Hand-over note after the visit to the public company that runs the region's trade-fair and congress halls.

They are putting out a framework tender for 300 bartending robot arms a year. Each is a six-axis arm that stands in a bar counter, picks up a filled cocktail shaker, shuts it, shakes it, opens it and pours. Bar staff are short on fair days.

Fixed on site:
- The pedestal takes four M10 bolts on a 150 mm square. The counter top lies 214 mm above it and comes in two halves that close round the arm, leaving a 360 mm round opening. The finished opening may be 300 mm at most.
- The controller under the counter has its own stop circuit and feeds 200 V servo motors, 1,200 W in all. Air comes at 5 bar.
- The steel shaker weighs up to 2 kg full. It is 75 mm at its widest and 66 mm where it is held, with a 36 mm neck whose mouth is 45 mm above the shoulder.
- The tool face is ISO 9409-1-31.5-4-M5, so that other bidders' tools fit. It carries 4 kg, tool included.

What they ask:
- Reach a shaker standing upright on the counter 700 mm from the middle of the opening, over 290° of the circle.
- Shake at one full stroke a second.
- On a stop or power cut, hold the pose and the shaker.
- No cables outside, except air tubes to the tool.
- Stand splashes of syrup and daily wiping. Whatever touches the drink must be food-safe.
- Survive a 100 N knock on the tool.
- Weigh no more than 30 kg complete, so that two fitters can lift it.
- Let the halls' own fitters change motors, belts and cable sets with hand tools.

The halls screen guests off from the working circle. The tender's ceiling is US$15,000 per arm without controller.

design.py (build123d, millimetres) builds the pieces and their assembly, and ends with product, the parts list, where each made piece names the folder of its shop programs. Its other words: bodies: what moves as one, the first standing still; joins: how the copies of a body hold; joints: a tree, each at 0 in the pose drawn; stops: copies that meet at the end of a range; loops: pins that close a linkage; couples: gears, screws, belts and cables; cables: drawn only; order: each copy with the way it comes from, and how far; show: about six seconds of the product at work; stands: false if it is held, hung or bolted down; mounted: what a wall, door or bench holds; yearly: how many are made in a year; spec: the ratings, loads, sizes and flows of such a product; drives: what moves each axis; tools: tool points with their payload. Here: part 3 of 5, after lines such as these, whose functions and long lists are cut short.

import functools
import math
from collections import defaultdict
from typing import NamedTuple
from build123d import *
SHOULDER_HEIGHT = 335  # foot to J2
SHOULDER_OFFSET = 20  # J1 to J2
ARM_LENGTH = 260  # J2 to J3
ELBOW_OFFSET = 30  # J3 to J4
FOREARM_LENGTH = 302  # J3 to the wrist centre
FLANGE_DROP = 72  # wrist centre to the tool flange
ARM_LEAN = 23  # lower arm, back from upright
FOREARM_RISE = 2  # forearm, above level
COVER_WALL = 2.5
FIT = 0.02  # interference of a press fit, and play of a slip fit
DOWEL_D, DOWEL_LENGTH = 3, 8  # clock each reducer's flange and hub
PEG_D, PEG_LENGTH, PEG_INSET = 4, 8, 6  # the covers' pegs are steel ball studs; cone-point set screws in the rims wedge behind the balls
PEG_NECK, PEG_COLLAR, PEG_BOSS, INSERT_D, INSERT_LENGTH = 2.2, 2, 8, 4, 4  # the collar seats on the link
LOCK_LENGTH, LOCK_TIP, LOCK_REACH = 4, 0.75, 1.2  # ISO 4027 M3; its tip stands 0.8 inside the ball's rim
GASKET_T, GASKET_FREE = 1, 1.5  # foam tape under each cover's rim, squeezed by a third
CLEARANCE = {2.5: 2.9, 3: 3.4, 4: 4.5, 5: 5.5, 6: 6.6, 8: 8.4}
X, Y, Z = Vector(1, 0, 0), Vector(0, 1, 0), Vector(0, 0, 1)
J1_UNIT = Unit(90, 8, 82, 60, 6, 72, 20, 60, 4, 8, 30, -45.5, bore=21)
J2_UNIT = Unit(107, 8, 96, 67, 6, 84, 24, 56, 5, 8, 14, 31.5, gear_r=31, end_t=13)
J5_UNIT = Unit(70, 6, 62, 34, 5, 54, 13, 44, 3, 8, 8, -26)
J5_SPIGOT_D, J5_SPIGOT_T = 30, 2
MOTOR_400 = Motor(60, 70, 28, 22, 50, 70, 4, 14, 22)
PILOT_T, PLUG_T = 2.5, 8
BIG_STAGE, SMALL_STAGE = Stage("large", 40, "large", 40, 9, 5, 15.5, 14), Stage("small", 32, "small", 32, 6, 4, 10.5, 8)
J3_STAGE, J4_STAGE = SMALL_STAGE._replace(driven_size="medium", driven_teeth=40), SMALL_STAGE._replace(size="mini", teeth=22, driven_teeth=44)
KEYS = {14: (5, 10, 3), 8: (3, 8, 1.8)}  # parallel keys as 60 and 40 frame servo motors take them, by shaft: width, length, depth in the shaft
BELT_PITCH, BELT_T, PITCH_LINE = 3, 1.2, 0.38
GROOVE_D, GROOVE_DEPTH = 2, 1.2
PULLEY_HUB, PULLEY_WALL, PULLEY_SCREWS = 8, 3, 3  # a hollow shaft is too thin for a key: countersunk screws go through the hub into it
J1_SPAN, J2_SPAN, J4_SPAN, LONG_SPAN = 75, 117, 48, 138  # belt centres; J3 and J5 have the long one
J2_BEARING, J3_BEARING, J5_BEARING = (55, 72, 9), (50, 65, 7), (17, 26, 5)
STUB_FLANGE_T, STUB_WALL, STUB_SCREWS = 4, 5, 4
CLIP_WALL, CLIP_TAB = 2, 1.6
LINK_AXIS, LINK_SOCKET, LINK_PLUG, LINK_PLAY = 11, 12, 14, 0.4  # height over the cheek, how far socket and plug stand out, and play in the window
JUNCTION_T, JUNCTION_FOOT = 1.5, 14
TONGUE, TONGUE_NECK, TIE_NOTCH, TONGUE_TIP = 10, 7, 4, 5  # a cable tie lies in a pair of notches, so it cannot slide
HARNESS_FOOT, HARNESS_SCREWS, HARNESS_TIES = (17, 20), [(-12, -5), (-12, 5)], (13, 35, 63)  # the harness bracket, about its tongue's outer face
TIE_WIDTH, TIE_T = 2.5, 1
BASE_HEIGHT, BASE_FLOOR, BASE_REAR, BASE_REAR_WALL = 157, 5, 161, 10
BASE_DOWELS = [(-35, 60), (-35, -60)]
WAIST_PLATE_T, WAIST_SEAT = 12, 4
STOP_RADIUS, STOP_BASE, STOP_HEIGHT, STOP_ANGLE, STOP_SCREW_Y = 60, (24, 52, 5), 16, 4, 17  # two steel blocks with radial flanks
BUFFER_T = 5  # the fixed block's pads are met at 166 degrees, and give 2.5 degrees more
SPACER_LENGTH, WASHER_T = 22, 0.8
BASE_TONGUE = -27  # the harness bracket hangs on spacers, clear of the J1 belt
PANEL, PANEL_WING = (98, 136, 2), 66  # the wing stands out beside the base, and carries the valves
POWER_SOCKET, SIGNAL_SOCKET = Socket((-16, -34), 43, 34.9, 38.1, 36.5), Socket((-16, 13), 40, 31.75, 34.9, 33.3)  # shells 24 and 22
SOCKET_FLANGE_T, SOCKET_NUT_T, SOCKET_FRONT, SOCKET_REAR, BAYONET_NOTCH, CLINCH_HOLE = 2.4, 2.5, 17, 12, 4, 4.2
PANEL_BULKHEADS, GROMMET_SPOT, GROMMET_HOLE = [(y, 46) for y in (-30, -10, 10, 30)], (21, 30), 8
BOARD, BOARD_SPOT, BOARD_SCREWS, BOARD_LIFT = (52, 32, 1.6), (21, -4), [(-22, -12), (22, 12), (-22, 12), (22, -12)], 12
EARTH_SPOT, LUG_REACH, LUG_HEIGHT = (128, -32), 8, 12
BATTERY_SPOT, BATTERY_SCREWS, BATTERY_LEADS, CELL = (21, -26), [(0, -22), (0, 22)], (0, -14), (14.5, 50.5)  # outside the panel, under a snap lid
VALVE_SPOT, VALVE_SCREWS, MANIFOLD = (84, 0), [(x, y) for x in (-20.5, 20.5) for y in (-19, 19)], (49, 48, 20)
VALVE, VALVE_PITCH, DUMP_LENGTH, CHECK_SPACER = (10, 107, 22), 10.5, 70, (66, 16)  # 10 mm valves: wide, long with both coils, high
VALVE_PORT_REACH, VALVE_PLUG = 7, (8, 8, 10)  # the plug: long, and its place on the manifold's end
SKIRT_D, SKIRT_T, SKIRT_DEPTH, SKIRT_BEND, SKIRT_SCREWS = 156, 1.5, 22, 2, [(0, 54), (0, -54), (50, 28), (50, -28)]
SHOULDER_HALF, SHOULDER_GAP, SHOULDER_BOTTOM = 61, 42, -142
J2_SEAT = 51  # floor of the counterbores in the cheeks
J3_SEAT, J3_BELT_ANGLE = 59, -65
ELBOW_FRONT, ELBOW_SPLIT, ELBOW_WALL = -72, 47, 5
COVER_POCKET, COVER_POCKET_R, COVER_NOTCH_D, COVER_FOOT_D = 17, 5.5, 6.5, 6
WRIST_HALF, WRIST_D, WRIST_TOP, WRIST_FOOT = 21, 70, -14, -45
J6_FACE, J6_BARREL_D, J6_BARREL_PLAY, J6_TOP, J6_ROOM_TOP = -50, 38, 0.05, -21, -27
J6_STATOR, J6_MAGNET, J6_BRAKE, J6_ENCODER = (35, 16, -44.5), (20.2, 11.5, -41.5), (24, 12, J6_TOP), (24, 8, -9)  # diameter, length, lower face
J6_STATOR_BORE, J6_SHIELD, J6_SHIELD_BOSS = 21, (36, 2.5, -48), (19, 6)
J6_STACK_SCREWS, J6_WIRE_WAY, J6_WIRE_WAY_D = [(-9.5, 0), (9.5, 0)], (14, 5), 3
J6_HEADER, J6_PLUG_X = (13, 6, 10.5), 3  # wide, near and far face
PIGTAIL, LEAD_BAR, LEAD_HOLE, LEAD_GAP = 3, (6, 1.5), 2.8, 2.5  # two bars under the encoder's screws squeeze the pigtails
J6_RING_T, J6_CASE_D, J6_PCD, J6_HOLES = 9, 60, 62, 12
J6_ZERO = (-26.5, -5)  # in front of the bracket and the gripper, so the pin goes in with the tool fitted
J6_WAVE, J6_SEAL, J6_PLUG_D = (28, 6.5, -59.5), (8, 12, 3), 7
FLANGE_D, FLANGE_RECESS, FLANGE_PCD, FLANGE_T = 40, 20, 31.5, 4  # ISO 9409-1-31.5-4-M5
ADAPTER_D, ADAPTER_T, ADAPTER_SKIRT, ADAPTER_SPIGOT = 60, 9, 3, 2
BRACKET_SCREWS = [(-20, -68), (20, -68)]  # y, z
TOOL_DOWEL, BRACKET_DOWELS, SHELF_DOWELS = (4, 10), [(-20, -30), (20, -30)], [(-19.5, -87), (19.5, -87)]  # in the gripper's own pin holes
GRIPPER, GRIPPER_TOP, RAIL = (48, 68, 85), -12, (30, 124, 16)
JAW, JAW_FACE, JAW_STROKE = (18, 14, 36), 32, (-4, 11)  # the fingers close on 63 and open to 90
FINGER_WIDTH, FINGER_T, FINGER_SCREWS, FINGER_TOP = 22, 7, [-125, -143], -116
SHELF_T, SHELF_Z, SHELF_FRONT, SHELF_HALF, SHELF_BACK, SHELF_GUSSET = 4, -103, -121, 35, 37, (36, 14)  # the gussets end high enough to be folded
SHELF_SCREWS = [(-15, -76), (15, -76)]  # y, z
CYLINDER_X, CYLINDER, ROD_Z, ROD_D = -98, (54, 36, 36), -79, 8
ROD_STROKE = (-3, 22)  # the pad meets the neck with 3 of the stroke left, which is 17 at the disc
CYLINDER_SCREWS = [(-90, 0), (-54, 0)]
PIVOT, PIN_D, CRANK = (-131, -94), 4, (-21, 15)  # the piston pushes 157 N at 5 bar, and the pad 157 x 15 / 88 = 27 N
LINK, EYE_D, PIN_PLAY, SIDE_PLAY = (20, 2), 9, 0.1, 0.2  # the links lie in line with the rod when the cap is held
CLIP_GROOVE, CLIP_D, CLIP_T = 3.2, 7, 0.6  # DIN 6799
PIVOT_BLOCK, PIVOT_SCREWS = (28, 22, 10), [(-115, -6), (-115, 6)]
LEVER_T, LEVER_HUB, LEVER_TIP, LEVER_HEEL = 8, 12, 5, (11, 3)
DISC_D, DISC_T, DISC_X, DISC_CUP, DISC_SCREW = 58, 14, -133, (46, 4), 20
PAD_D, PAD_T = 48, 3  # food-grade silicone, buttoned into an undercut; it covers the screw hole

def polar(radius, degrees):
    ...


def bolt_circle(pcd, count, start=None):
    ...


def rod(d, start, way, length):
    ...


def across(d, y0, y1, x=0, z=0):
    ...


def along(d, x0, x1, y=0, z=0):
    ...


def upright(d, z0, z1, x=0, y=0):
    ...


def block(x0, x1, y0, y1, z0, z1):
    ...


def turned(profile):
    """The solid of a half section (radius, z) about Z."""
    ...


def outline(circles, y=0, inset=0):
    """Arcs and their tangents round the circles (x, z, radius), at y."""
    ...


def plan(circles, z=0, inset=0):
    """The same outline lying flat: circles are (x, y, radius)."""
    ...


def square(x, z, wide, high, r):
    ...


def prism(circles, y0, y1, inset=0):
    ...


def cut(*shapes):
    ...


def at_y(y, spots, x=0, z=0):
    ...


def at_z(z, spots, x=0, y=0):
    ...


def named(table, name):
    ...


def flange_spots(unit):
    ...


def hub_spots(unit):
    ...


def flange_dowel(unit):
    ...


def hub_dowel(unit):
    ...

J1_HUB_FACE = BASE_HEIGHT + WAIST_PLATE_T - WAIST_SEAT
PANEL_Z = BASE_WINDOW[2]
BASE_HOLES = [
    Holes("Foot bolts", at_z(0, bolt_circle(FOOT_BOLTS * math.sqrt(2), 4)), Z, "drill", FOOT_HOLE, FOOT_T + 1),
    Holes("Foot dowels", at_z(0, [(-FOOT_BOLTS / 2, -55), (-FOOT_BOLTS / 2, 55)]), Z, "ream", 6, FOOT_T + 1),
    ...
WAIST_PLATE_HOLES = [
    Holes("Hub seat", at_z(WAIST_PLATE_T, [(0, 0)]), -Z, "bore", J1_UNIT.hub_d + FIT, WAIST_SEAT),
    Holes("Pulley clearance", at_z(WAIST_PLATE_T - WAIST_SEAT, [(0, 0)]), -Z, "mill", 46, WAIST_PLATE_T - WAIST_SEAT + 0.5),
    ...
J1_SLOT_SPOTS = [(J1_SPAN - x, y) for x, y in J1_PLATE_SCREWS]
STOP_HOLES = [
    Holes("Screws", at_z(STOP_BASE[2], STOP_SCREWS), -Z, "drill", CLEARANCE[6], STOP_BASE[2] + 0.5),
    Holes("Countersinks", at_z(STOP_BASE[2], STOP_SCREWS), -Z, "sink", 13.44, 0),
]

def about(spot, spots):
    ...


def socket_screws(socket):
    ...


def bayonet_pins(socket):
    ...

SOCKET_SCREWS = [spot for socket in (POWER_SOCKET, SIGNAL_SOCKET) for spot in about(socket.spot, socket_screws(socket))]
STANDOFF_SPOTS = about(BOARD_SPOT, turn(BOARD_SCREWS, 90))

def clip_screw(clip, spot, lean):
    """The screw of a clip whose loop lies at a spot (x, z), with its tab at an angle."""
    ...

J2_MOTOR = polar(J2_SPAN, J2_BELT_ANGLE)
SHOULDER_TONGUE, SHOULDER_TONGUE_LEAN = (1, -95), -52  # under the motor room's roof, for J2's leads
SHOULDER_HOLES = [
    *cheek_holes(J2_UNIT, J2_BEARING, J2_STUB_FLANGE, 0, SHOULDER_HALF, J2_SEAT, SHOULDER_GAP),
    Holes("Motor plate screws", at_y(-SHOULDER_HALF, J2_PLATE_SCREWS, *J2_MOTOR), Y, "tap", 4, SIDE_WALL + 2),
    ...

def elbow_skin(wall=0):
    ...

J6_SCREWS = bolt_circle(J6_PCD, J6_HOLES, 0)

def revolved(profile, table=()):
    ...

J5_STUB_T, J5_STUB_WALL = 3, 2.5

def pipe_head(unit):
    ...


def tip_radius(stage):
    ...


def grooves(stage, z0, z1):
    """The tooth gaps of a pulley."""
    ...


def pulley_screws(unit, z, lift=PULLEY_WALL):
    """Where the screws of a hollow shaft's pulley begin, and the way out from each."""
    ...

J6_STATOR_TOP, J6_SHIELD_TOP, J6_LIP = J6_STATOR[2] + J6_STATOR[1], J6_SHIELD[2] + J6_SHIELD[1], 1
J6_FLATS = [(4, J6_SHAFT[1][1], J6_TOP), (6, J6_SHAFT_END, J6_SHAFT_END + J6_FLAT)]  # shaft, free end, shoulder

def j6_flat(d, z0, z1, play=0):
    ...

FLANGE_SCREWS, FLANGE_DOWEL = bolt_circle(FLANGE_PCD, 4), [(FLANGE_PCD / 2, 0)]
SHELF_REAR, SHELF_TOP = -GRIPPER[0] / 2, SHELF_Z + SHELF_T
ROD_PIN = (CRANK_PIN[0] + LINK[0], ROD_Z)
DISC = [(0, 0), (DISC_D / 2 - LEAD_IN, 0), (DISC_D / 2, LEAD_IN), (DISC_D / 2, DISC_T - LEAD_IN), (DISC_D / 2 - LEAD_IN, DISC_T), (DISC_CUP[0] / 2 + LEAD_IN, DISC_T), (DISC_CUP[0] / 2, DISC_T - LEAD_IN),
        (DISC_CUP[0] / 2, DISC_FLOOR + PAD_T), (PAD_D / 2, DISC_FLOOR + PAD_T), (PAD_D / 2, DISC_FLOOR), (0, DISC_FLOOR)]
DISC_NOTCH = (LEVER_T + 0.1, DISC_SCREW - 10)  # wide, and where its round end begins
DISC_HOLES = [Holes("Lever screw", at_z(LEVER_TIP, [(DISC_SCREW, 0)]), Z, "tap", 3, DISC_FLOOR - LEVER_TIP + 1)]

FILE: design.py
def make_cap_disc():
    with BuildPart() as disc:
        add(revolved(DISC, DISC_HOLES))
        with BuildSketch():
            with Locations((DISC_NOTCH[1] + DISC_D / 2, 0)):
                SlotOverall(DISC_D, DISC_NOTCH[0])
        extrude(amount=LEVER_TIP, mode=Mode.SUBTRACT)
    return disc.part


def make_cap_pad():
    with BuildPart() as pad:
        with BuildSketch():
            Circle(PAD_D / 2)
        extrude(amount=PAD_T)
    return pad.part


# ================================================================ bought parts
def built(shapes, less=()):
    with BuildPart() as piece:
        add(list(shapes))
        if less:
            cut(*less)
    return piece.part


def hexagon(across_flats, z0, z1):
    return Solid.extrude(Face(Wire.make_polygon([(*polar(across_flats / math.sqrt(3), 60 * k), z0) for k in range(6)])), (0, 0, z1 - z0))


def make_screw(standard):
    kind, size = standard.split()
    d, length = map(float, size[1:].split("x"))
    key = {2.5: 2, 3: 2.5, 4: 3, 5: 4, 6: 5, 8: 6}[d]
    if kind == "ISO4026":
        return built([upright(d, -length, 0)], [hexagon(d / 2, -0.4 * d, 0)])
    if kind == "ISO10642":
        return built([turned([(0, -length), (d / 2, -length), (d / 2, -0.62 * d), (1.12 * d, 0), (0, 0)])], [hexagon(key - 0.5, -0.4 * d, 0)])
    if kind == "ISO7380":
        return built([turned([(0, -length), (d / 2, -length), (d / 2, 0), (0.95 * d, 0), (0.95 * d, 0.1 * d), (0.8 * d, 0.3 * d), (0.45 * d, 0.55 * d), (0, 0.55 * d)])], [hexagon(key - 0.5 - (d > 4) / 2, 0.2 * d, d)])
    return built([upright(d, -length, 0), upright(1.5 * d + 1, 0, d)], [hexagon(key, 0.45 * d, d)])


def make_lock_screw():
    point = (3 - LOCK_TIP) / 2
    return built([turned([(0, -LOCK_LENGTH), (LOCK_TIP / 2, -LOCK_LENGTH), (1.5, point - LOCK_LENGTH), (1.5, 0), (0, 0)])], [hexagon(1.5, -1.2, 0)])


def make_ball_stud():
    """The collar's seat is z = 0, the ball hangs below it."""
    ball = Solid.make_sphere(PEG_D / 2, Plane((0, 0, PEG_D / 2 - PEG_LENGTH)))
    return built([upright(3, PEG_COLLAR, PEG_COLLAR + INSERT_LENGTH), hexagon(5, 0, PEG_COLLAR), upright(PEG_NECK, PEG_D / 2 - PEG_LENGTH, 0), ball])


def make_side_tape(circles, feet=()):
    """As sold, before it is squeezed."""
    tape = prism(circles, -GASKET_FREE / 2, GASKET_FREE / 2).cut(prism(circles, -GASKET_FREE, GASKET_FREE, COVER_WALL))
    return built([tape], [across(COVER_FOOT_D + 1, -GASKET_FREE, GASKET_FREE, *spot) for spot in feet])


def make_elbow_tape():
    return built([elbow_skin() & block(ELBOW_SPLIT + GASKET_T - GASKET_FREE, ELBOW_SPLIT + GASKET_T, -60, 60, -100, 100)], [elbow_skin(COVER_WALL)])


def make_buffer():
    long, high = STOP_BASE[0], STOP_HEIGHT - STOP_BASE[2]
    return built([block(-long / 2, long / 2, -high / 2, high / 2, 0, BUFFER_T)])


def key_shape(bore, middle=0):
    """A key as it sits in a shaft along z, on its +x side."""
    wide, long, depth = KEYS[bore]
    return prism([(0, middle + end * (long - wide) / 2, wide / 2) for end in (-1, 1)], bore / 2 - depth, bore / 2 - depth + wide).rotate(Axis.Z, -90)


def make_key(bore):
    return built([key_shape(bore)])


def make_dowel(d, length):
    return built([upright(d, 0, length)])


def ring(outer, inner, z0, z1):
    return built([upright(outer, z0, z1)], [upright(inner, z0, z1)])


def bearing_core(size, play=0):
    """All that lies inside the outer ring."""
    d, outer, width = size
    land = d + 0.32 * (outer - d) + 2 * play
    return upright(land, 0, width).cut(ring(outer, land - 0.1 * (outer - d), 0.4 * width + play, 0.6 * width - play))


def make_bearing_inner(size):
    return built([bearing_core(size)], [upright(size[0], 0, size[2])])


def make_bearing_outer(size):
    return built([upright(size[1], 0, size[2])], [bearing_core(size, 0.05)])


def spline_radius(unit):
    return unit.gear_r or unit.hub_pcd / 2 - unit.screw / 2 - 4.5


def dowel_seat(face, spot):
    return upright(DOWEL_D - FIT / 2, face - DOWEL_LENGTH / 2, face + DOWEL_LENGTH / 2, *spot)


def flange_is_driven(unit):
    """J2 and J3 hang by the underside of the flange and turn the hub; the others turn the flange, and carry their link on top of it."""
    return unit.shaft_end < 0


def make_unit_flange(unit):
    """Flexspline, with the flange and the bearing's race."""
    r, top, low, shaft = spline_radius(unit), unit.flange_t + unit.boss_t, unit.end_t + 0.1 - unit.hub_t, unit.shaft_d / 2 + 0.05
    neck = [(pipe_head(unit) / 2, top), (pipe_head(unit) / 2, unit.flange_t + 1), (shaft, unit.flange_t + 1)] if unit.bore else [(shaft, top)]
    profile = [(r, unit.flange_t - 2), (r, low), (r + 0.8, low), (r + 0.8, -3.5), (r + 2.5, -3.5), (r + 2.5, -2), (r + 0.8, -2), (r + 0.8, 0), (unit.flange_d / 2, 0), (unit.flange_d / 2, unit.flange_t),
               (unit.boss_d / 2, unit.flange_t), (unit.boss_d / 2, top), *neck, (shaft, unit.flange_t - 2)]
    holes, face = [upright(CLEARANCE[unit.screw], 0, unit.flange_t, *spot) for spot in flange_spots(unit)], unit.flange_t * flange_is_driven(unit)
    return built([turned(profile)], [*holes, dowel_seat(face, *flange_dowel(unit))])


def hub_thread(unit):
    return min(2.5 * unit.screw, unit.hub_t - 1.5)


def make_unit_hub(unit):
    """Circular spline, with the hub, its tapped holes, and a pin hole that slides over the link's dowel."""
    r, low, shaft = spline_radius(unit) + 0.85, -unit.hub_t, unit.shaft_d / 2 + 0.05
    profile = [(shaft, low), (unit.hub_d / 2, low), (unit.hub_d / 2, -0.3), (r, -0.3), (r, -1.95), (r + 1.7, -1.95), (r + 1.7, -3.55), (r, -3.55), (r, low + unit.end_t), (shaft, low + unit.end_t)]
    spigot = [upright(J5_SPIGOT_D, low - J5_SPIGOT_T, low).cut(upright(2 * shaft, low - J5_SPIGOT_T, low))] * (unit is J5_UNIT)
    pin_hole = upright(DOWEL_D + FIT, low, low + DOWEL_LENGTH / 2 + 1, *hub_dowel(unit)[0])
    return built([turned(profile), *spigot], [pin_hole, *(upright(unit.screw, low, low + hub_thread(unit), *spot) for spot in hub_spots(unit))])


def belt_middle(unit, stage):
    return unit.shaft_end - math.copysign(stage.width / 2 + 1.5, unit.shaft_end)


def shaft_taps(unit, stage):
    """The tapped holes in the wall of a hollow input shaft."""
    return pulley_screws(unit, belt_middle(unit, stage) + stage.width / 2 + 1 + PULLEY_HUB / 2, 0) if unit.bore else []


def make_unit_input(unit, stage):
    """Wave generator on its shaft, which has a keyway or, if it is hollow, tapped holes for the pulley."""
    low, high, end = unit.end_t + 0.05 - unit.hub_t, unit.flange_t - 2.05, unit.shaft_end
    shaft = upright(unit.shaft_d, min(end, -unit.hub_t + 0.5), max(end, unit.flange_t + 0.5))
    ways = [upright(unit.bore, end, 20), *(rod(3, mouth + way, -way, 7) for mouth, way in shaft_taps(unit, stage))] if unit.bore else [key_shape(unit.shaft_d, belt_middle(unit, stage))]
    return built([shaft, upright(2 * spline_radius(unit) - 0.1, low, min(low + 7, high)), upright(unit.shaft_d + 6, low, high)], ways)


def motor_frame(motor, z0, z1):
    return Solid.extrude(Face(plan(square(0, 0, motor.frame, motor.frame, motor.frame / 12), z0)), (0, 0, z1 - z0))


def make_motor_stator(motor):
    holes = [upright(motor.screw, -2 * motor.screw - 1, 0, *spot) for spot in bolt_circle(motor.pcd, 4)]
    return built([motor_frame(motor, -motor.stator, 0), upright(motor.pilot_d, 0, PILOT_T)], [upright(motor.shaft_d + 0.1, -motor.stator, PILOT_T), upright(motor.frame / 2, 4 - motor.stator, -6), *holes])


def make_motor_rotor(motor, stage):
    shaft = upright(motor.shaft_d, -motor.stator - motor.brake - 5, motor.shaft)
    return built([shaft, upright(motor.frame / 2 - 0.6, 4.05 - motor.stator, -6.05)], [key_shape(motor.shaft_d, stage.pulley_at)])


def make_motor_brake(motor):
    top = -motor.stator
    return built([motor_frame(motor, top - motor.brake, top)], [upright(motor.shaft_d + 0.1, top - motor.brake, top), upright(0.7 * motor.frame, top - 8, top - 4)])


def motor_plugs(motor):
    """Where the power lead and the encoder lead end, heading -x."""
    return [Vector(motor.frame / 2, side * motor.frame / 5, -motor.stator - motor.brake - motor.encoder / 2) for side in (-1, 1)]


def make_motor_encoder(motor):
    top, half = -motor.stator - motor.brake, motor.frame / 2
    case = upright(motor.frame - 2, top - motor.encoder, top) & block(-half, half - PLUG_T, -half, half, top - motor.encoder, top)
    plugs = [block(half - PLUG_T - 2, half, p.Y - 3.5, p.Y + 3.5, p.Z - 4.5, p.Z + 4.5) for p in motor_plugs(motor)]
    return built([case, *plugs], [upright(motor.shaft_d + 0.1, top - 6, top)])


def key_top(bore):
    wide, long, depth = KEYS[bore]
    return bore / 2 - depth + wide


def make_pulley(stage, flanged):
    """Its middle is z = 0."""
    tip, half, wide = tip_radius(stage), stage.width / 2 + 1 + 0.5 * flanged, KEYS[stage.bore][0] + FIT
    cheeks = [upright(2 * tip + 4, side * half, side * (half - 1)) for side in (-1, 1)] * flanged
    keyway = block(0, key_top(stage.bore) + 0.2, -wide / 2, wide / 2, -half, half)
    return built([upright(2 * tip, -half, half), *cheeks], [upright(stage.bore + FIT, -half, half), keyway, *grooves(stage, flanged - half, half - flanged), rod(3, (0, 0, 0), X, tip + 1)])


def make_belt(stage, span):
    """The motor's pulley is at the origin; only the teeth of the free runs are drawn"""
    wheels = [(0, 0, tip_radius(stage)), (span, 0, tip_radius(stage.driven))]
    inside = plan(wheels)
    with BuildPart() as belt:
        with BuildSketch():
            add(Face(plan(wheels, inset=-BELT_T), [inside]))
            with Locations(*[run.position_at(along_run, PositionMode.LENGTH) for run in inside.edges().filter_by(GeomType.LINE) for along_run in range(9, int(run.length) - 8, BELT_PITCH)]):
                Circle(GROOVE_D / 2 - 0.1)
        extrude(amount=stage.width / 2, both=True)
    return belt.part


def make_j6_stator():
    return ring(J6_STATOR[0], J6_STATOR_BORE, J6_STATOR[2], J6_STATOR_TOP)


def make_j6_rotor():
    d, length, z = J6_MAGNET
    return ring(d, 8, z, z + length)


def split_unit(size, bore, moving, extra=()):
    """A hollow brake or encoder: its fixed case, or the disc that turns inside it."""
    d, length, z = size
    hub, disc_d, disc = 7, d - 10, (z + length / 3, z + 2 * length / 3)
    if moving:
        return built([upright(hub, z + 0.5, z + length - 0.5), upright(disc_d, *disc)], [bore])
    holes = [upright(CLEARANCE[2.5], z, z + length, *spot) for spot in J6_STACK_SCREWS]
    return built([upright(d, z, z + length).cut(upright(hub + 0.4, z, z + length), upright(disc_d + 1, disc[0] - 0.2, disc[1] + 0.2), *holes), *extra])


J6_STACK_TOP = J6_ENCODER[2] + J6_ENCODER[1]
J6_PLUG_Z = J6_STACK_TOP + LEAD_BAR[1] + LEAD_GAP / 2


def make_j6_brake(moving):
    return split_unit(J6_BRAKE, upright(4, J6_TOP, 0).cut(j6_flat(*J6_FLATS[0], FIT)), moving)


def make_j6_encoder(moving):
    wide, near, far = J6_HEADER
    return split_unit(J6_ENCODER, upright(3, J6_TOP, 0), moving, [block(-wide / 2, wide / 2, near, far, J6_STACK_TOP, J6_PLUG_Z + 3)])


J6_RING_END, J6_CASE_END, J6_WAVE_TOP = J6_FACE - J6_RING_T, FLANGE_T - FLANGE_DROP, J6_WAVE[2] + J6_WAVE[1]
J6_SEAL_AT, J6_CUP_AT, J6_RECESS_FLOOR = J6_WAVE_TOP + 1, J6_WAVE[2] - 0.5, 6 - FLANGE_DROP


def make_j6_case():
    body = [upright(WRIST_D, J6_RING_END, J6_FACE), upright(J6_CASE_D, J6_CASE_END, J6_RING_END), upright(J6_SHIELD[0] - FIT, J6_FACE, J6_SHIELD[2])]
    holes = [shape for spot in J6_SCREWS for shape in (upright(6, J6_CASE_END, J6_RING_END, *spot), upright(CLEARANCE[3], J6_RING_END, J6_FACE, *spot))]
    inside = [upright(J6_SEAL[1], J6_WAVE_TOP, 0), upright(J6_WAVE[0] + 2.2, J6_CUP_AT, J6_WAVE_TOP + 0.5), upright(FLANGE_D + 0.1, J6_CASE_END, J6_CUP_AT + 0.05), upright(FLANGE_D + 8.1, J6_CASE_END + 2.95, J6_CASE_END + 7.05)]
    return built(body, [*holes, *inside, upright(DOWEL_D + FIT, J6_CASE_END, J6_CASE_END + 3, *J6_ZERO)])


def make_j6_flange():
    face = -FLANGE_DROP
    cup = upright(J6_WAVE[0] + 2.1, J6_CUP_AT, J6_WAVE_TOP).cut(upright(J6_WAVE[0] + 0.1, J6_CUP_AT, 0))
    holes = [upright(5, face, face + 8, *spot) for spot in FLANGE_SCREWS] + [upright(5, face, face + 7, *FLANGE_DOWEL[0]), upright(FLANGE_RECESS, face, J6_RECESS_FLOOR), upright(J6_PLUG_D, face, J6_CUP_AT)]
    return built([upright(FLANGE_D, face, J6_CUP_AT), upright(FLANGE_D + 8, J6_CASE_END + 3, J6_CASE_END + 7), cup], holes)


def make_j6_wave_generator():
    """Its screw draws the hub, on which the seal runs, against the front bearing's inner ring."""
    (d, _, bottom), (bore, end, shoulder) = J6_WAVE, J6_FLATS[1]
    seat = upright(bore, end - 0.5, 0).cut(j6_flat(bore, end - 0.5, shoulder - 0.5))
    return built([upright(d, bottom, J6_WAVE_TOP), upright(J6_SEAL[0], J6_WAVE_TOP, J6_SHIELD[2])], [seat, upright(CLEARANCE[3], bottom, end)])


def make_j6_seal():
    shaft, outer, width = J6_SEAL
    return built([upright(outer, J6_SEAL_AT, J6_SEAL_AT + width)], [upright(shaft + 1, J6_SEAL_AT + 1, 0), upright(shaft - 0.5, J6_SEAL_AT, 0)])


def make_socket(socket):
    """Its flange lies under z = 0, with a round nut behind each screw hole; the barrel has three bayonet pins and a key."""
    front, r, back = SOCKET_FRONT, socket.barrel_d / 2, SOCKET_FLANGE_T + SOCKET_NUT_T
    flange = Solid.extrude(Face(plan(square(0, 0, socket.flange, socket.flange, 3))), (0, 0, -SOCKET_FLANGE_T))
    bayonet = [rod(2.4, spot * (1 - 1 / r) + Z * (front - 3), spot, 2.5) for spot in at_z(0, bayonet_pins(socket))]
    nuts, holes = ([upright(d, -back, 0, *spot) for spot in socket_screws(socket)] for d in (6, 3))
    shell = built([flange, *nuts, upright(socket.rear_d, -SOCKET_REAR, 0), upright(2 * r, 0, front), *bayonet], [upright(2 * r - 5, 4, front), *holes])
    pins = [upright(1.5, 4, 12, *spot) for spot in bolt_circle(1.3 * r, 12) + bolt_circle(0.7 * r, 6)]
    return built([shell, *pins, block(-1, 1, r - 4, r - 1, 4, front)])


def make_clinch_nut():
    return built([upright(CLINCH_HOLE, -0.9, 0), upright(6.3, 0, 1.5)], [upright(3, -0.9, 1.5)])


VALVE_PORTS = [(x, MANIFOLD[1] / 2 + VALVE_PORT_REACH, z) for z in (14.5, 5.5) for x in (0, -VALVE_PITCH)]


def make_valve_block():
    """The manifold lies on z = 0. Its stations are the gripper's valve on its check spacer, the cap cylinder's valve, and the dump valve."""
    (long, wide, high), (thick, length, tall), (check, lift) = MANIFOLD, VALVE, CHECK_SPACER
    shapes = [block(-long / 2, long / 2, -wide / 2, wide / 2, 0, high)]
    for x, foot, end in ((-VALVE_PITCH, high + lift, length / 2), (0, high, length / 2), (VALVE_PITCH, high, DUMP_LENGTH - length / 2)):
        shapes.append(block(x - thick / 2, x + thick / 2, -length / 2, end, foot, foot + tall - 4))
        shapes += [block(x - thick / 2, x + thick / 2, side * length / 2, side * (length / 2 - 30), foot, foot + tall) for side in (-1, 1) if side < 0 or end == length / 2]
    shapes += [block(-VALVE_PITCH - thick / 2, thick / 2 - VALVE_PITCH, -check / 2, check / 2, high, high + lift), across(6, -check / 2 - 5, 0, -VALVE_PITCH, high + lift / 2)]
    shapes += [across(8, 0, y, x, z) for x, y, z in VALVE_PORTS]
    shapes += [along(10, 0, long / 2 + reach, y, high / 2) for y, reach in ((-12, 20), (0, 14), (12, 20))]  # the inlet between two silencers
    plug, y, z = VALVE_PLUG
    holes = [upright(CLEARANCE[3], 0, high, *spot) for spot in VALVE_SCREWS] + [along(6, long / 2 + 4, long, 0, high / 2)]
    return built([*shapes, along(7, -long / 2 - plug, 0, y, z)], holes)


def make_grommet():
    r, t = GROMMET_HOLE / 2, PANEL[2]
    return built([turned([(1.5, -1.5), (r - 0.3, -1.5), (r + 0.5, -0.2), (r + 0.5, 0), (r, 0), (r, t), (r + 1.5, t), (r + 1.5, t + 1.5), (1.5, t + 1.5)])])


def make_thin_nut():
    return built([hexagon(13, 0, 4)], [upright(8, 0, 4)])


BATTERY_FLOOR, LID_T, LID_LEG, BARB = 6, 1.2, 14, 0.5
BATTERY_BOX = (CELL[0] / 2 + 1.5, CELL[1] / 2 + 3, BATTERY_FLOOR + CELL[0] + 0.5)  # half width, half length, height


def make_battery_holder():
    (d, long), (half, end, top) = CELL, BATTERY_BOX
    notches = [block(-half, half, side * end, side * (end - BARB), top - LID_LEG, top - LID_LEG + 2) for side in (-1, 1)]
    return built([block(-half, half, -end, end, 0, top)], [block(-d / 2, d / 2, -long / 2, long / 2, BATTERY_FLOOR, top), *notches, *[upright(3, 0, 5, *spot) for spot in BATTERY_SCREWS]])


def make_battery_lid():
    half, end, top = BATTERY_BOX
    legs = [block(-4, 4, side * end, side * (end + LID_T), top - LID_LEG, top) for side in (-1, 1)]
    barbs = [prism_x([(side * end, top - LID_LEG), (side * end, top - LID_LEG + 2), (side * (end - BARB), top - LID_LEG + 2)], 4) for side in (-1, 1)]
    return built([block(-half, half, -end - LID_T, end + LID_T, top, top + LID_T), *legs, *barbs])


def prism_x(corners, half):
    return Solid.extrude(Face(Wire.make_polygon([(-half, y, z) for y, z in corners])), (2 * half, 0, 0))


def make_battery():
    d, long = CELL
    return built([across(d, -long / 2, long / 2, z=BATTERY_FLOOR + d / 2)])


def make_cable_bush():
    bore = J5_BEARING[0] - 2 * J5_STUB_WALL
    ribs = [upright(bore + 0.6, z, z + 1) for z in (-5.5, -3.5)]
    return built([upright(bore, -6, 0), upright(bore + 4, 0, 1), *ribs], [upright(bore - 2, -6, 1)])


def make_earth_lug():
    return built([upright(8, 0, 1), block(0, LUG_REACH, -2, 2, 0, 1), upright(4.5, 0, LUG_HEIGHT, LUG_REACH)], [upright(CLEARANCE[4], 0, 1)])


def make_standoff():
    return built([hexagon(5.5, 0, BOARD_LIFT)], [upright(3, 0, BOARD_LIFT)])


def make_link_socket(link):
    """It goes through the bracket toward -y, up to its collar, and two sprung barbs catch behind."""
    half, low, high, nose = link.wide / 2, LINK_AXIS - link.high / 2, LINK_AXIS + link.high / 2, -JUNCTION_T - 4
    barbs = [Solid.extrude(Face(Wire.make_polygon([(side * x, y, LINK_AXIS - 2) for x, y in ((half, nose), (half, -JUNCTION_T), (half + LINK_PLAY / 2 + BARB, -JUNCTION_T))])), (0, 0, 4)) for side in (-1, 1)]
    slits = [block(side * (half - 0.6), side * (half - 1.4), nose, 8, low, high) for side in (-1, 1)]
    collar = block(2 - half, half - 2, 0, 1.5, low - 0.6, high + 0.6)
    return built([block(-half, half, nose, LINK_SOCKET, low, high), collar, *barbs], [*slits, block(2 - half, half - 2, nose, 2, low + 1, high - 1)])


def make_link_plug(link):
    half, low, high, face = link.wide / 2, LINK_AXIS - link.high / 2, LINK_AXIS + link.high / 2, -JUNCTION_T - 4
    latch = block(-2, 2, -LINK_PLUG + 2, face, high, high + 1.5)
    return built([block(-half, half, -LINK_PLUG, face, low, high), block(2 - half, half - 2, face, 2, low + 1, high - 1), latch])


def make_cable_clamp(clip):
    """Its screw is at the origin, and its loop lies toward -x."""
    half = clip.wide / 2
    loop, tab = across(2 * clip.height, -half, half, -clip.reach, clip.height), block(-clip.reach, half, -half, half, 0, CLIP_TAB)
    return built([loop, tab], [across(clip.bore, -half, half, -clip.reach, clip.height), upright(CLEARANCE[clip.screw], 0, CLIP_TAB)])


def make_cable_tie(d, height):
    """It goes round a bundle along z, and round the neck of a tongue behind x = 0."""
    r = 0.05
    inside = [(r - JUNCTION_T, TONGUE_NECK / 2 - r, r), (r - JUNCTION_T, r - TONGUE_NECK / 2, r), (height, 0, d / 2)]
    band = Solid.extrude(Face(plan(inside, -TIE_WIDTH / 2, -TIE_T), [plan(inside, -TIE_WIDTH / 2)]), (0, 0, TIE_WIDTH))
    top = height + d / 2 + TIE_T / 2
    return built([band, block(top, top + 3.5, -2, 2, -2.2, 2.2)])


FITTING_TOP, FITTING_DEEP = 11, 12


def make_bulkhead():
    return built([upright(8, -FITTING_DEEP, 0), hexagon(10, 0, 6), upright(8.5, 6, FITTING_TOP)], [upright(4.1, -FITTING_DEEP, FITTING_TOP)])


def make_tool_socket():
    return built([upright(8, -FITTING_DEEP, 0), hexagon(10, 0, 2), upright(8, 2, 6)], [upright(5.5, 3, 6)])


THROTTLE_AXIS, THROTTLE_REACH = 8, 17


def make_throttle_stem():
    return built([upright(5, -4, 0), hexagon(8, 0, 3), upright(5, 3, 13), hexagon(7, 13, 18), upright(3, 18, 22), upright(6, 22, 26)])


def make_throttle_elbow():
    return built([upright(10, 3, 13), along(9.5, 0, THROTTLE_REACH - 3, z=THROTTLE_AXIS)], [upright(5, 3, 13), along(4.1, 6, THROTTLE_REACH, z=THROTTLE_AXIS)])


def make_throttle_collar():
    return built([along(10, THROTTLE_REACH - 3, THROTTLE_REACH, z=THROTTLE_AXIS)], [along(4.1, 0, THROTTLE_REACH, z=THROTTLE_AXIS)])


GRIPPER_BOTTOM = GRIPPER_TOP - GRIPPER[2]
RAIL_BOTTOM = GRIPPER_BOTTOM - RAIL[2]
GRIPPER_PORTS = [(11, -22), (-12, -52)]  # x, z
CYLINDER_PORTS = [(CYLINDER_X + 8, 0), (CYLINDER_X + CYLINDER[0] - 8, 0)]
CYLINDER_TOP = SHELF_TOP + CYLINDER[2]
SLIDE = (12, JAW_FACE + 12, GRIPPER_BOTTOM - 4, RAIL_BOTTOM + 4)  # half width, outer end, top and bottom of a jaw's slide


def make_gripper_body():
    deep, wide, high = GRIPPER
    half, end, top, bottom = SLIDE
    body = [block(-deep / 2, deep / 2, -wide / 2, wide / 2, GRIPPER_BOTTOM, GRIPPER_TOP), block(-RAIL[0] / 2, RAIL[0] / 2, -RAIL[1] / 2, RAIL[1] / 2, RAIL_BOTTOM, GRIPPER_BOTTOM)]
    reach = end + JAW_STROKE[1]
    ways = [block(-half - 0.05, half + 0.05, -reach, reach, bottom - 0.05, top + 0.05), block(-JAW[0] / 2 - 0.5, JAW[0] / 2 + 0.5, -reach, reach, RAIL_BOTTOM, bottom)]
    switch_slots = [block(side * deep / 2, side * (deep / 2 - 3), y - 1.5, y + 1.5, GRIPPER_BOTTOM, GRIPPER_TOP) for side in (-1, 1) for y in (-10, 10)]
    side_slots = [block(-6, 6, side * wide / 2, side * (wide / 2 - 5), GRIPPER_BOTTOM, GRIPPER_BOTTOM + 28) for side in (-1, 1)]
    side_slots += [block(-1.5, 1.5, side * wide / 2, side * (wide / 2 - 3), GRIPPER_BOTTOM, GRIPPER_TOP) for side in (-1, 1)]
    heads = [across(6, side * (wide / 2 - 5), side * (wide / 2 - 1.5), 0, GRIPPER_BOTTOM + 14) for side in (-1, 1)]  # a screw in each side recess
    side_slots = [slot.cut(*heads) for slot in side_slots] + [hexagon(3, 0, 2).moved(Plane((0, side * (wide / 2 - 1.5), GRIPPER_BOTTOM + 14), z_dir=Y * -side).location) for side in (-1, 1)]
    ends = [block(-9, 9, side * RAIL[1] / 2, side * (RAIL[1] / 2 - 6), RAIL_BOTTOM + 2, RAIL_BOTTOM + 9) for side in (-1, 1)]
    holes = [along(6, deep / 2 - 12, deep / 2, y, z) for y, z in BRACKET_SCREWS] + [along(6, -deep / 2, 12 - deep / 2, y, z) for y, z in SHELF_SCREWS]
    holes += [along(4, deep / 2 - 5, deep / 2, y, GRIPPER_BOTTOM + 9) for y in (-20, 20)]
    (d, long), faces = TOOL_DOWEL, ((1, BRACKET_DOWELS), (-1, SHELF_DOWELS))
    holes += [along(d - FIT / 2, side * deep / 2, side * (deep / 2 - long + SHELF_T), y, z) for side, spots in faces for y, z in spots]
    return built(body, ways + switch_slots + side_slots + ends + holes + [across(5, -wide / 2, 6 - wide / 2, x, z) for x, z in GRIPPER_PORTS])


def make_gripper_jaw():
    half, end, top, bottom = SLIDE
    slide = block(-half, half, -JAW_STROKE[0], end, bottom, top).cut(block(-half, 0.2, 0, end - 8, bottom + 4, top))
    rack = block(1, half, -end / 2, end, bottom + 5, top)
    jaw = block(-JAW[0] / 2, JAW[0] / 2, JAW_FACE - JAW[1], JAW_FACE, RAIL_BOTTOM - JAW[2], bottom + 2)
    return built([slide, rack, jaw], [across(5, JAW_FACE - JAW[1], JAW_FACE, 0, z) for z in FINGER_SCREWS])


PISTON_D, PISTON_T, PISTON_X = 20, 8, CYLINDER_X + 12


def make_cylinder_body():
    long, wide, high = CYLINDER
    body = Solid.extrude(Face(outline(square(0, SHELF_TOP + high / 2, wide, high, 3), -CYLINDER_X).rotate(Axis.Z, 90)), (long, 0, 0))
    bore = [along(ROD_D + 0.1, CYLINDER_X, PISTON_X, z=ROD_Z), along(PISTON_D + 0.1, PISTON_X + ROD_STROKE[0], PISTON_X + PISTON_T + ROD_STROKE[1], z=ROD_Z)]
    bore += [along(PISTON_D + 2, CYLINDER_X, CYLINDER_X + 1.5, z=ROD_Z), *(along(d, CYLINDER_X, CYLINDER_X + deep, y, SHELF_TOP + high / 2 + z) for d, deep in ((7, 4), (4.2, long)) for y, z in bolt_circle(36, 4))]
    return built([body], bore + [upright(4, SHELF_TOP, SHELF_TOP + 8, *spot) for spot in CYLINDER_SCREWS] + [upright(5, CYLINDER_TOP - 5, CYLINDER_TOP, *spot) for spot in CYLINDER_PORTS])


def make_cylinder_rod():
    x, z = ROD_PIN
    knuckle = [across(EYE_D, -LEVER_T / 2, LEVER_T / 2, x, z), block(x, x + 8, -LEVER_T / 2, LEVER_T / 2, z - EYE_D / 2, z + EYE_D / 2), hexagon(ROD_D + 2, 0, 3).moved(Plane((x + 8, 0, z), Z, X).location)]
    shapes = [*knuckle, along(ROD_D, x + 8, PISTON_X, z=z), along(PISTON_D, PISTON_X, PISTON_X + PISTON_T, z=z)]
    return built(shapes, [across(PIN_D + PIN_PLAY, -LEVER_T, LEVER_T, x, z)])


PIVOT_GRIP, LINK_GRIP = PIVOT_BLOCK[1] + 2 * SIDE_PLAY, LEVER_T + 2 * LINK[1] + 3 * SIDE_PLAY


def make_clevis_pin(grip):
    neck = -grip - CLIP_T - 0.05
    return built([upright(CLIP_D, 0, 1.5), upright(PIN_D, -grip, 0), upright(CLIP_GROOVE, neck, -grip), upright(PIN_D, neck - 1.5, neck)])

def make_e_clip():
    return built([upright(CLIP_D, 0, CLIP_T)], [upright(CLIP_GROOVE, 0, CLIP_T), block(0, CLIP_D, -1.35, 1.35, 0, CLIP_T)])


def make_tube_tie():
    return built([upright(13, -2, 2), block(5, 10, -2.5, 2.5, -2.5, 2.5)], [upright(10.2, -3, 3)])


# ================================================================ where everything goes
BASE = Location()
SHOULDER = Pos(-SHOULDER_OFFSET, 0, SHOULDER_HEIGHT)
ARM = SHOULDER * Rot(0, ARM_LEAN, 0)
ELBOW = ARM * Pos(0, 0, ARM_LENGTH) * Rot(0, FOREARM_RISE - ARM_LEAN, 0)
FOREARM = ELBOW * Pos(-FOREARM_LENGTH, 0, ELBOW_OFFSET)
WRIST = FOREARM * Rot(0, -FOREARM_RISE, 0)
TOOL = WRIST * Pos(0, 0, -FLANGE_DROP - ADAPTER_T)
PANEL_FRAME = Plane(origin=(BASE_REAR, 0, PANEL_Z), x_dir=Y, z_dir=X).location

PLACES, BODIES = defaultdict(list), defaultdict(list)
JOINS, JOINTS, COUPLES, DRIVES = [], [], [], []


def frame_at(origin, z_way, x_way=None):
    return Plane(origin=origin, x_dir=x_way, z_dir=z_way).location


def point(frame, spot=(0, 0, 0)):
    return [round(v, 3) for v in (frame * Pos(Vector(spot))).position]


def heading(frame, way):
    return [round(v, 5) for v in (frame * Pos(Vector(way).normalized())).position - frame.position]


def place(piece, body, *locations):
    """Adds copies of a piece to a body, and gives their names."""
    names = [f"{piece}-{len(PLACES[piece]) + k + 1}" for k in range(len(locations))]
    PLACES[piece] += locations
    BODIES[body] += names
    return names


def put(names, frame=None, way=Z, travel=200):
    return {"put": names} if frame is None else {"put": names, "from": heading(frame, way), "travel": travel}


def fit(piece, body, frame, way=Z, travel=200):
    """One copy at a frame, and the step that brings it there."""
    return put(place(piece, body, frame), frame, way, travel)


def group(name, steps, frame, way=Z, travel=200):
    return [{"group": name, "steps": steps}, put(["@" + name], frame, way, travel)]


def screws(piece, body, frame, heads, out, travel=120):
    return put(place(piece, body, *(frame * frame_at(head, out) for head in heads)), frame, out, travel)


def screws_in(piece, body, frame, holes, lift, travel=120):
    """Screws for tapped holes, with their heads lifted by what they clamp."""
    return screws(piece, body, frame, [mouth - holes.way * lift for mouth in holes.mouths], -holes.way, travel)


def join(a, b, how):
    JOINS.append([a if isinstance(a, str) else a["put"][0], b if isinstance(b, str) else b["put"][0], how])


def hinge(name, on, moves, frame, limits=None, way=Z):
    JOINTS.append({"name": name, "type": "hinge", "on": on, "moves": moves, "at": point(frame), "axis": heading(frame, way), **({"range": limits} if limits else {})})


def pressed(piece, body, frame, spots, out, into):
    """Dowels, inserts or nuts that are pressed into one copy."""
    step = screws(piece, body, frame, spots, out)
    for name in step["put"]:
        join(name, into, "press")
    return step


def dowel(body, frame, mouths, out, into):
    return pressed("Dowel 3x8", body, frame, [mouth - out * DOWEL_LENGTH / 2 for mouth in mouths], out, into)


def dowelled(link, body, frame, table):
    """The dowel for a reducer's hub is pressed into the link on the bench, so no press loads the reducer's bearing."""
    return [put([link]), *(dowel(body, frame, holes.mouths, -holes.way, link) for holes in table)]


def keyed(pulley, body, seat, stage, way):
    """A key in the shaft, the pulley over it, and a set screw on the key."""
    key, long = fit(f"Key {KEYS[stage.bore][0]}", body, seat, X, 30), 3 if stage is J4_STAGE else 8
    return [key, fit(f"{pulley} {stage.size}", body, seat, way), screws(f"Set screw M3x{long}", body, seat, [(key_top(stage.bore) + long, 0, 0)], X)]


def belt_axis(axis, unit, motor, motor_name, stage, plate, belt, on, moves, flange_frame, hub_frame, motor_frame, plug_turn, limits, rating):
    """One belt-driven axis. Gives the steps that build on the bench its reducer, the reducer's pulley, and its motor with the belt."""
    shaft, rotor, driven_flange = f"{axis} input", f"{axis} rotor", flange_is_driven(unit)
    flange_body, hub_body, outward = (moves, on, -Z) if driven_flange else (on, moves, Z)
    parts = place(f"{axis} flexspline", flange_body, flange_frame) + place(f"{axis} circular spline", hub_body, hub_frame) + place(f"{axis} wave generator", shaft, hub_frame)
    reducer = [put(parts), dowel(flange_body, flange_frame, at_z(unit.flange_t * driven_flange, flange_dowel(unit)), -outward, parts[0])]
    seat = hub_frame * Pos(0, 0, belt_middle(unit, stage))
    if unit.bore:
        pulley = [fit(f"{axis} cable pipe", moves, flange_frame), fit(f"{axis} pulley", shaft, seat, outward)]
        pulley += [screws("Countersunk screw M3x6", shaft, hub_frame, [mouth + way * PULLEY_WALL], way) for mouth, way in shaft_taps(unit, stage)]
        join(pulley[0], parts[0], "press")
    else:
        pulley = keyed("Plain pulley", shaft, seat, stage.driven, outward)
    case, toward = motor_frame * Rot(0, 0, plug_turn), (motor_frame.inverse() * hub_frame).position
    servo = [name for part in ("stator", "rotor", "brake", "encoder") for name in place(f"{motor_name} {part}", rotor if part == "rotor" else on, case)]
    driver = keyed("Pulley", rotor, case * Pos(0, 0, stage.pulley_at), stage, Z)
    band = place(belt, on, motor_frame * Pos(0, 0, stage.pulley_at) * Rot(0, 0, math.degrees(math.atan2(toward.Y, toward.X))))
    drive = [put(servo), fit(plate, on, motor_frame), screws("Screw M4x12" if stage is BIG_STAGE else "Button screw M3x10", on, motor_frame, at_z(stage.plate_t, bolt_circle(motor.pcd, 4)), Z), *driver]
    drive.append({"put": band, "in_place": "wound"})  # hooked slack between the flanges; it goes in with the motor, which is then drawn back in its slots against a force gauge
    hinge(axis, on, moves, hub_frame, limits)
    hinge(shaft, on, shaft, hub_frame)
    hinge(rotor, on, rotor, motor_frame, way=Z if heading(motor_frame, Z) == heading(hub_frame, Z) else -Z)
    ratio, rated, peak, speed = rating
    COUPLES.append({"follows": shaft, "drive": axis, "ratio": -ratio if driven_flange else ratio + 1, "between": [parts[2], parts[0 if driven_flange else 1]], "unit": True})
    COUPLES.append({"follows": rotor, "drive": shaft, "between": driver[1]["put"] + pulley[1]["put"], "belt": band[0]})
    DRIVES.append({"joint": axis, "by": servo[:2], "rated": rated, "peak": peak, "speed": speed, "brake": True})
    PLUGS[axis] = on, case, motor_plugs(motor)
    return reducer, pulley, drive


def bearing_rings(name, inner_body, outer_body, seat):
    return place(f"{name} inner", inner_body, seat) + place(f"{name} outer", outer_body, seat)


def support(axis, bearing, on, moves, frame, reach):
    """The bearing is pressed on its stub on the bench. Together they slide into the link, and two jacking screws draw them out again."""
    stub, rings = place(f"{axis} stub", on, frame), bearing_rings(f"{axis} bearing", on, moves, frame * Pos(0, 0, -reach - bearing[2]))
    join(rings[0], stub[0], "press")
    return group(f"{axis} support", [put(stub), put(rings, frame, -Z)], frame)


def stop_block(body, frame):
    return [fit("Stop block", body, frame), screws("Countersunk screw M6x16", body, frame, STOP_HOLES[0].mouths, Z)]


def buffers(frame, stop):
    steps = []
    for side in (-1, 1):
        along_flank, out = Vector(polar(1, side * STOP_ANGLE)), Vector(polar(1, side * (STOP_ANGLE + 90)))
        steps.append(fit("Stop buffer", "base", frame * frame_at(along_flank * STOP_RADIUS / along_flank.X + Z * (STOP_HEIGHT + STOP_BASE[2]) / 2, out, along_flank), Z, 30))
        join(steps[-1], stop, "glue")
    return steps


def closing(cover, tape, body, frame, tape_frame, sockets):
    """A cover gets its inserts, ball studs and tape on the bench."""
    out = -sockets.way
    steps = [put(place(cover, body, frame))]
    steps.append(pressed("Insert M3", body, frame, [mouth + out * PEG_COLLAR for mouth in sockets.mouths], -out, steps[0]))
    steps.append(put(place("Ball stud", body, *(frame * frame_at(mouth, out) for mouth in sockets.mouths)), frame, -out, 120))
    steps.append(put(place(tape, body, tape_frame), frame, -out))
    join(steps[-1], steps[0], "glue")
    return group(cover.lower(), steps, frame, out)


def lock_pegs(body, frame, table):
    return [screws_in("Cone set screw M3x4", body, frame, holes, LOCK_REACH + LOCK_LENGTH - holes.depth - 1, 40) for holes in named(table, "Peg set screw")]


def close_sides(name, body, frame, table):
    steps = []
    for side, sockets in zip(("left", "right"), named(table, "Peg sockets")):
        tape = frame * Pos(Y * sockets.mouths[0].Y - sockets.way * (GASKET_T - GASKET_FREE / 2))
        steps += closing(f"{name} cover {side}", f"{name} cover tape", body, frame, tape, sockets)
    return steps + lock_pegs(body, frame, table)


def clamp(clip, body, frame, spot, lean, face, out):
    """A clip on a face across y."""
    seat = frame * frame_at(at_y(face, clip_screw(clip, spot, lean))[0], out, at_y(0, [polar(1, lean)])[0])
    return [fit(clip.piece, body, seat, Z, 60), screws("Button screw M4x10" if clip.screw == 4 else "Button screw M3x8", body, seat, [(0, 0, CLIP_TAB)], Z)]


def tie(piece, body, tongue, reach, bracket):
    step = {"put": place(piece, body, tongue * Pos(0, 0, reach)), "in_place": "tied"}
    join(step, bracket, "tie")
    return step


def harness_bracket(body, frame, *ties):
    """It lies with the inside of its foot on a link, and its tongue reaches in."""
    bracket = fit("Harness bracket", body, frame, -Z)
    return [bracket, screws("Button screw M4x10", body, frame, at_z(0, HARNESS_SCREWS), -Z), *(tie(piece, body, frame, reach, bracket) for piece, reach in ties)]


def connect(name, body, frame, link, bracket):
    """The steps that snap a link's socket into its bracket, and that push its plug in."""
    seat = frame * Pos(link.x, 0, 0)
    socket, plug = fit(f"{name} link socket", body, seat, Y, 20), fit(f"{name} link plug", body, seat, -Y, 12)
    join(socket, bracket, "snap")
    return socket, plug


# Ratings in Nm. A motor gives (its torque x 0.95 for the belt x the belt's ratio - the unit's drag) x the unit's ratio x 0.75; each axis is rated at the lesser of motor and unit.
#        motor gives                                   unit bears, rated and peak    2 kg at full reach asks
#   J1   (1.27 x 0.95 - 0.4) x 100 x 0.75 = 60         40, 82                        only what speeds it up
#   J2   (1.27 x 0.95 - 0.2) x 101 x 0.75 = 76         67, 157                       63
#   J3   (0.48 x 0.95 x 1.25 - 0.1) x 101 x 0.75 = 35  31, 70                        30, and 48 at the ends of a shake
#   J4   (0.32 x 0.95 x 2 - 0.3) x 50 x 0.75 = 11.5    16, 34                        8.5
#   J5   (0.32 x 0.95 - 0.05) x 80 x 0.75 = 15         10, 30                        8.5
PLUGS = {}
for link, body, frame in (("Base", "base", BASE), ("Shoulder", "shoulder", SHOULDER), ("Lower arm", "lower arm", ARM), ("Elbow housing", "elbow", ELBOW), ("Forearm", "forearm", FOREARM), ("Wrist body", "wrist", WRIST)):
    place(link, body, frame)

# J1: the unit is bolted under the shoulder, then to the waist plate, which also carries the motor.
J1_FRAME = Pos(0, 0, J1_HUB_FACE + J1_UNIT.hub_t)
J1_MOTOR_FRAME = Pos(J1_SPAN, 0, BASE_HEIGHT - SPACER_LENGTH - BIG_STAGE.plate_t) * Rot(0, 0, 180)
WAIST = Pos(0, 0, BASE_HEIGHT)
EARTH_FRAME = WAIST * frame_at((*EARTH_SPOT, 0), -Z, -Y)
FIXED_STOP, SKIRT_FRAME = WAIST * Pos(0, 0, WAIST_PLATE_T) * Rot(0, 0, 180), Pos(0, 0, SHOULDER_HEIGHT + SHOULDER_BOTTOM)
reducer, pulley, drive = belt_axis("J1", J1_UNIT, MOTOR_400, "Servo 400 W", BIG_STAGE, "J1 motor plate", "J1 belt", "base", "shoulder", J1_FRAME, J1_FRAME, J1_MOTOR_FRAME, 180, [-165, 165], (100, 40, 82, 250))
stop = stop_block("base", FIXED_STOP)
BASE_HARNESS = WAIST * frame_at((BASE_TONGUE, 0, -SPACER_LENGTH), -Z, X)
waist_plate = [
    *dowelled(*place("Waist plate", "base", WAIST), "base", WAIST, named(WAIST_PLATE_HOLES, "Hub dowel")),
    *stop,
    *buffers(FIXED_STOP, stop[0]),
    put(place("Spacer", "base", *(WAIST * Pos(x, y, -SPACER_LENGTH) for x, y in J1_SLOT_SPOTS)), BASE, -Z),
    *group("J1 motor", drive, BASE, -Z),
    screws("Washer M4", "base", WAIST, at_z(WAIST_PLATE_T, J1_SLOT_SPOTS), Z),
    screws("Screw M4x40", "base", WAIST, at_z(WAIST_PLATE_T + WASHER_T, J1_SLOT_SPOTS), Z),
]
waist = [
    put(["Shoulder-1"]),
    *group("J1 reducer", reducer + pulley, J1_FRAME, -Z),
    screws_in("Screw M4x16", "shoulder", SHOULDER, *named(SHOULDER_HOLES, "J1 screws"), J1_UNIT.flange_t),
    fit("Waist skirt", "shoulder", SKIRT_FRAME, -Z),
    screws_in("Button screw M3x8", "shoulder", SHOULDER, *named(SHOULDER_HOLES, "Skirt screws"), SKIRT_T),
    *stop_block("shoulder", SKIRT_FRAME * Pos(0, 0, -SKIRT_T) * Rot(180, 0, 0)),
    *group("waist plate", waist_plate, WAIST, -Z),
    screws("Screw M4x16", "base", WAIST, at_z(0, hub_spots(J1_UNIT)), -Z),
    fit("Earth lug", "base", EARTH_FRAME),
    fit("Toothed washer", "base", EARTH_FRAME * Pos(0, 0, 1)),
    screws("Button screw M4x10", "base", EARTH_FRAME, [(0, 0, 1.5)], Z),
    put(place("Spacer", "base", *(BASE_HARNESS * Pos(spot) for spot in at_z(-SPACER_LENGTH, HARNESS_SCREWS))), BASE, -Z),
    fit("Harness bracket", "base", BASE_HARNESS),
    screws("Screw M4x30", "base", BASE_HARNESS, at_z(JUNCTION_T, HARNESS_SCREWS), Z),
    # The lower harness comes made up and tested. Its slim ends go up the J1 pipe one by one, the air lines last; its two receptacles are later led out through the base's window.
    tie("Long cable tie", "base", BASE_HARNESS, HARNESS_TIES[2], "Harness bracket-1"),
]
dowels = pressed("Dowel 5x16", "base", WAIST, at_z(-7, BASE_DOWELS), Z, "Base-1")
BOARD_FRAME = PANEL_FRAME * Pos(*BOARD_SPOT, -BOARD_LIFT) * Rot(0, 180, 0) * Rot(0, 0, 90)
BATTERY_FRAME, VALVE_FRAME = (PANEL_FRAME * Pos(*spot, PANEL[2]) for spot in (BATTERY_SPOT, VALVE_SPOT))
panel = [
    put(place("Connector panel", "base", PANEL_FRAME)),
    pressed("Clinch nut M3", "base", PANEL_FRAME, at_z(0, about(VALVE_SPOT, VALVE_SCREWS)), -Z, "Connector panel-1"),
    fit("Valve block", "base", VALVE_FRAME),
    screws("Screw M3x25", "base", VALVE_FRAME, at_z(MANIFOLD[2], VALVE_SCREWS), Z),
    screws("Air bulkhead", "base", PANEL_FRAME, at_z(PANEL[2], PANEL_BULKHEADS), Z),
    screws("Thin nut M8", "base", PANEL_FRAME, at_z(0, PANEL_BULKHEADS), -Z),
    *[fit(piece, "base", PANEL_FRAME * Pos(*socket.spot), -Z) for piece, socket in (("Power socket", POWER_SOCKET), ("Signal socket", SIGNAL_SOCKET))],
    screws("Button screw M3x8", "base", PANEL_FRAME, at_z(PANEL[2], SOCKET_SCREWS), Z),
    fit("Grommet", "base", PANEL_FRAME * Pos(*GROMMET_SPOT), Z, 30),
    put(place("Standoff", "base", *(PANEL_FRAME * Pos(spot) for spot in at_z(-BOARD_LIFT, STANDOFF_SPOTS))), PANEL_FRAME, -Z),
    screws("Button screw M3x6", "base", PANEL_FRAME, at_z(PANEL[2], STANDOFF_SPOTS), Z),
    fit("Battery holder", "base", BATTERY_FRAME),
    screws("Button screw M3x6", "base", BATTERY_FRAME, at_z(-PANEL[2], BATTERY_SCREWS), -Z),
    fit("Backup board", "base", BOARD_FRAME),
    screws("Button screw M3x6", "base", BOARD_FRAME, at_z(BOARD[2], BOARD_SCREWS), Z),
    fit("Battery", "base", BATTERY_FRAME),
    fit("Battery lid", "base", BATTERY_FRAME),
]
join("Battery lid-1", "Battery holder-1", "snap")
join("Grommet-1", "Connector panel-1", "snap")
ORDER = [
    put(["Base-1"]),
    dowels,
    *group("waist", waist, BASE, Z, 200),
    screws_in("Screw M5x20", "base", BASE, *named(BASE_HOLES, "Waist plate screws"), WAIST_PLATE_T),
    *group("panel", panel, PANEL_FRAME),
    screws_in("Button screw M3x8", "base", BASE, *named(BASE_HOLES, "Panel screws"), PANEL[2]),
]


def fork_joint(axis, unit, bearing, frame, z, table, seat, half, web, on, moves, reducer, hub_screw, flange_screw, stub_screw):
    """J2 and J3: the reducer from the left, its hub screws through the right bore, then the stub."""
    return [
        *group(f"{axis} reducer", reducer, frame, -Y),
        screws_in(flange_screw, on, frame, *named(table, "Reducer screws"), unit.flange_t),
        screws(hub_screw, moves, UNIT_FRAMES[axis][1], at_z(-unit.hub_t - web, hub_spots(unit)), -Z),
        *support(axis, bearing, on, moves, frame * frame_at((0, seat, z), Y, X), seat - half),
        screws_in(stub_screw, on, frame, *named(table, "Stub screws"), STUB_FLANGE_T),
    ]


# Each unit's flange is clocked to the fork, and its hub to the link inside it.
UNIT_FRAMES = {axis: [frame * frame_at((0, -seat, 0), -Y, X) for frame in frames] for axis, seat, frames in (("J2", J2_SEAT, (SHOULDER, ARM)), ("J3", J3_SEAT, (ARM * Pos(0, 0, ARM_LENGTH), ELBOW)))}

# J2: in the bar, the controller stops it short of the counter ring, which the arm meets 116 degrees forward of upright.
SHOULDER_HARNESS = SHOULDER * frame_at(at_y(SHOULDER_HALF + JUNCTION_T, [SHOULDER_TONGUE])[0], -Y, at_y(0, [polar(1, SHOULDER_TONGUE_LEAN)])[0])
J2_MOTOR_FRAME = SHOULDER * frame_at((J2_MOTOR[0], -SHOULDER_HALF, J2_MOTOR[1]), -Y, X)
reducer, pulley, drive = belt_axis("J2", J2_UNIT, MOTOR_400, "Servo 400 W", BIG_STAGE, "J2 motor plate", "J2 belt", "shoulder", "lower arm", *UNIT_FRAMES["J2"], J2_MOTOR_FRAME, 180, [ARM_LEAN - 72, ARM_LEAN + 148], (100, 67, 157, 250))
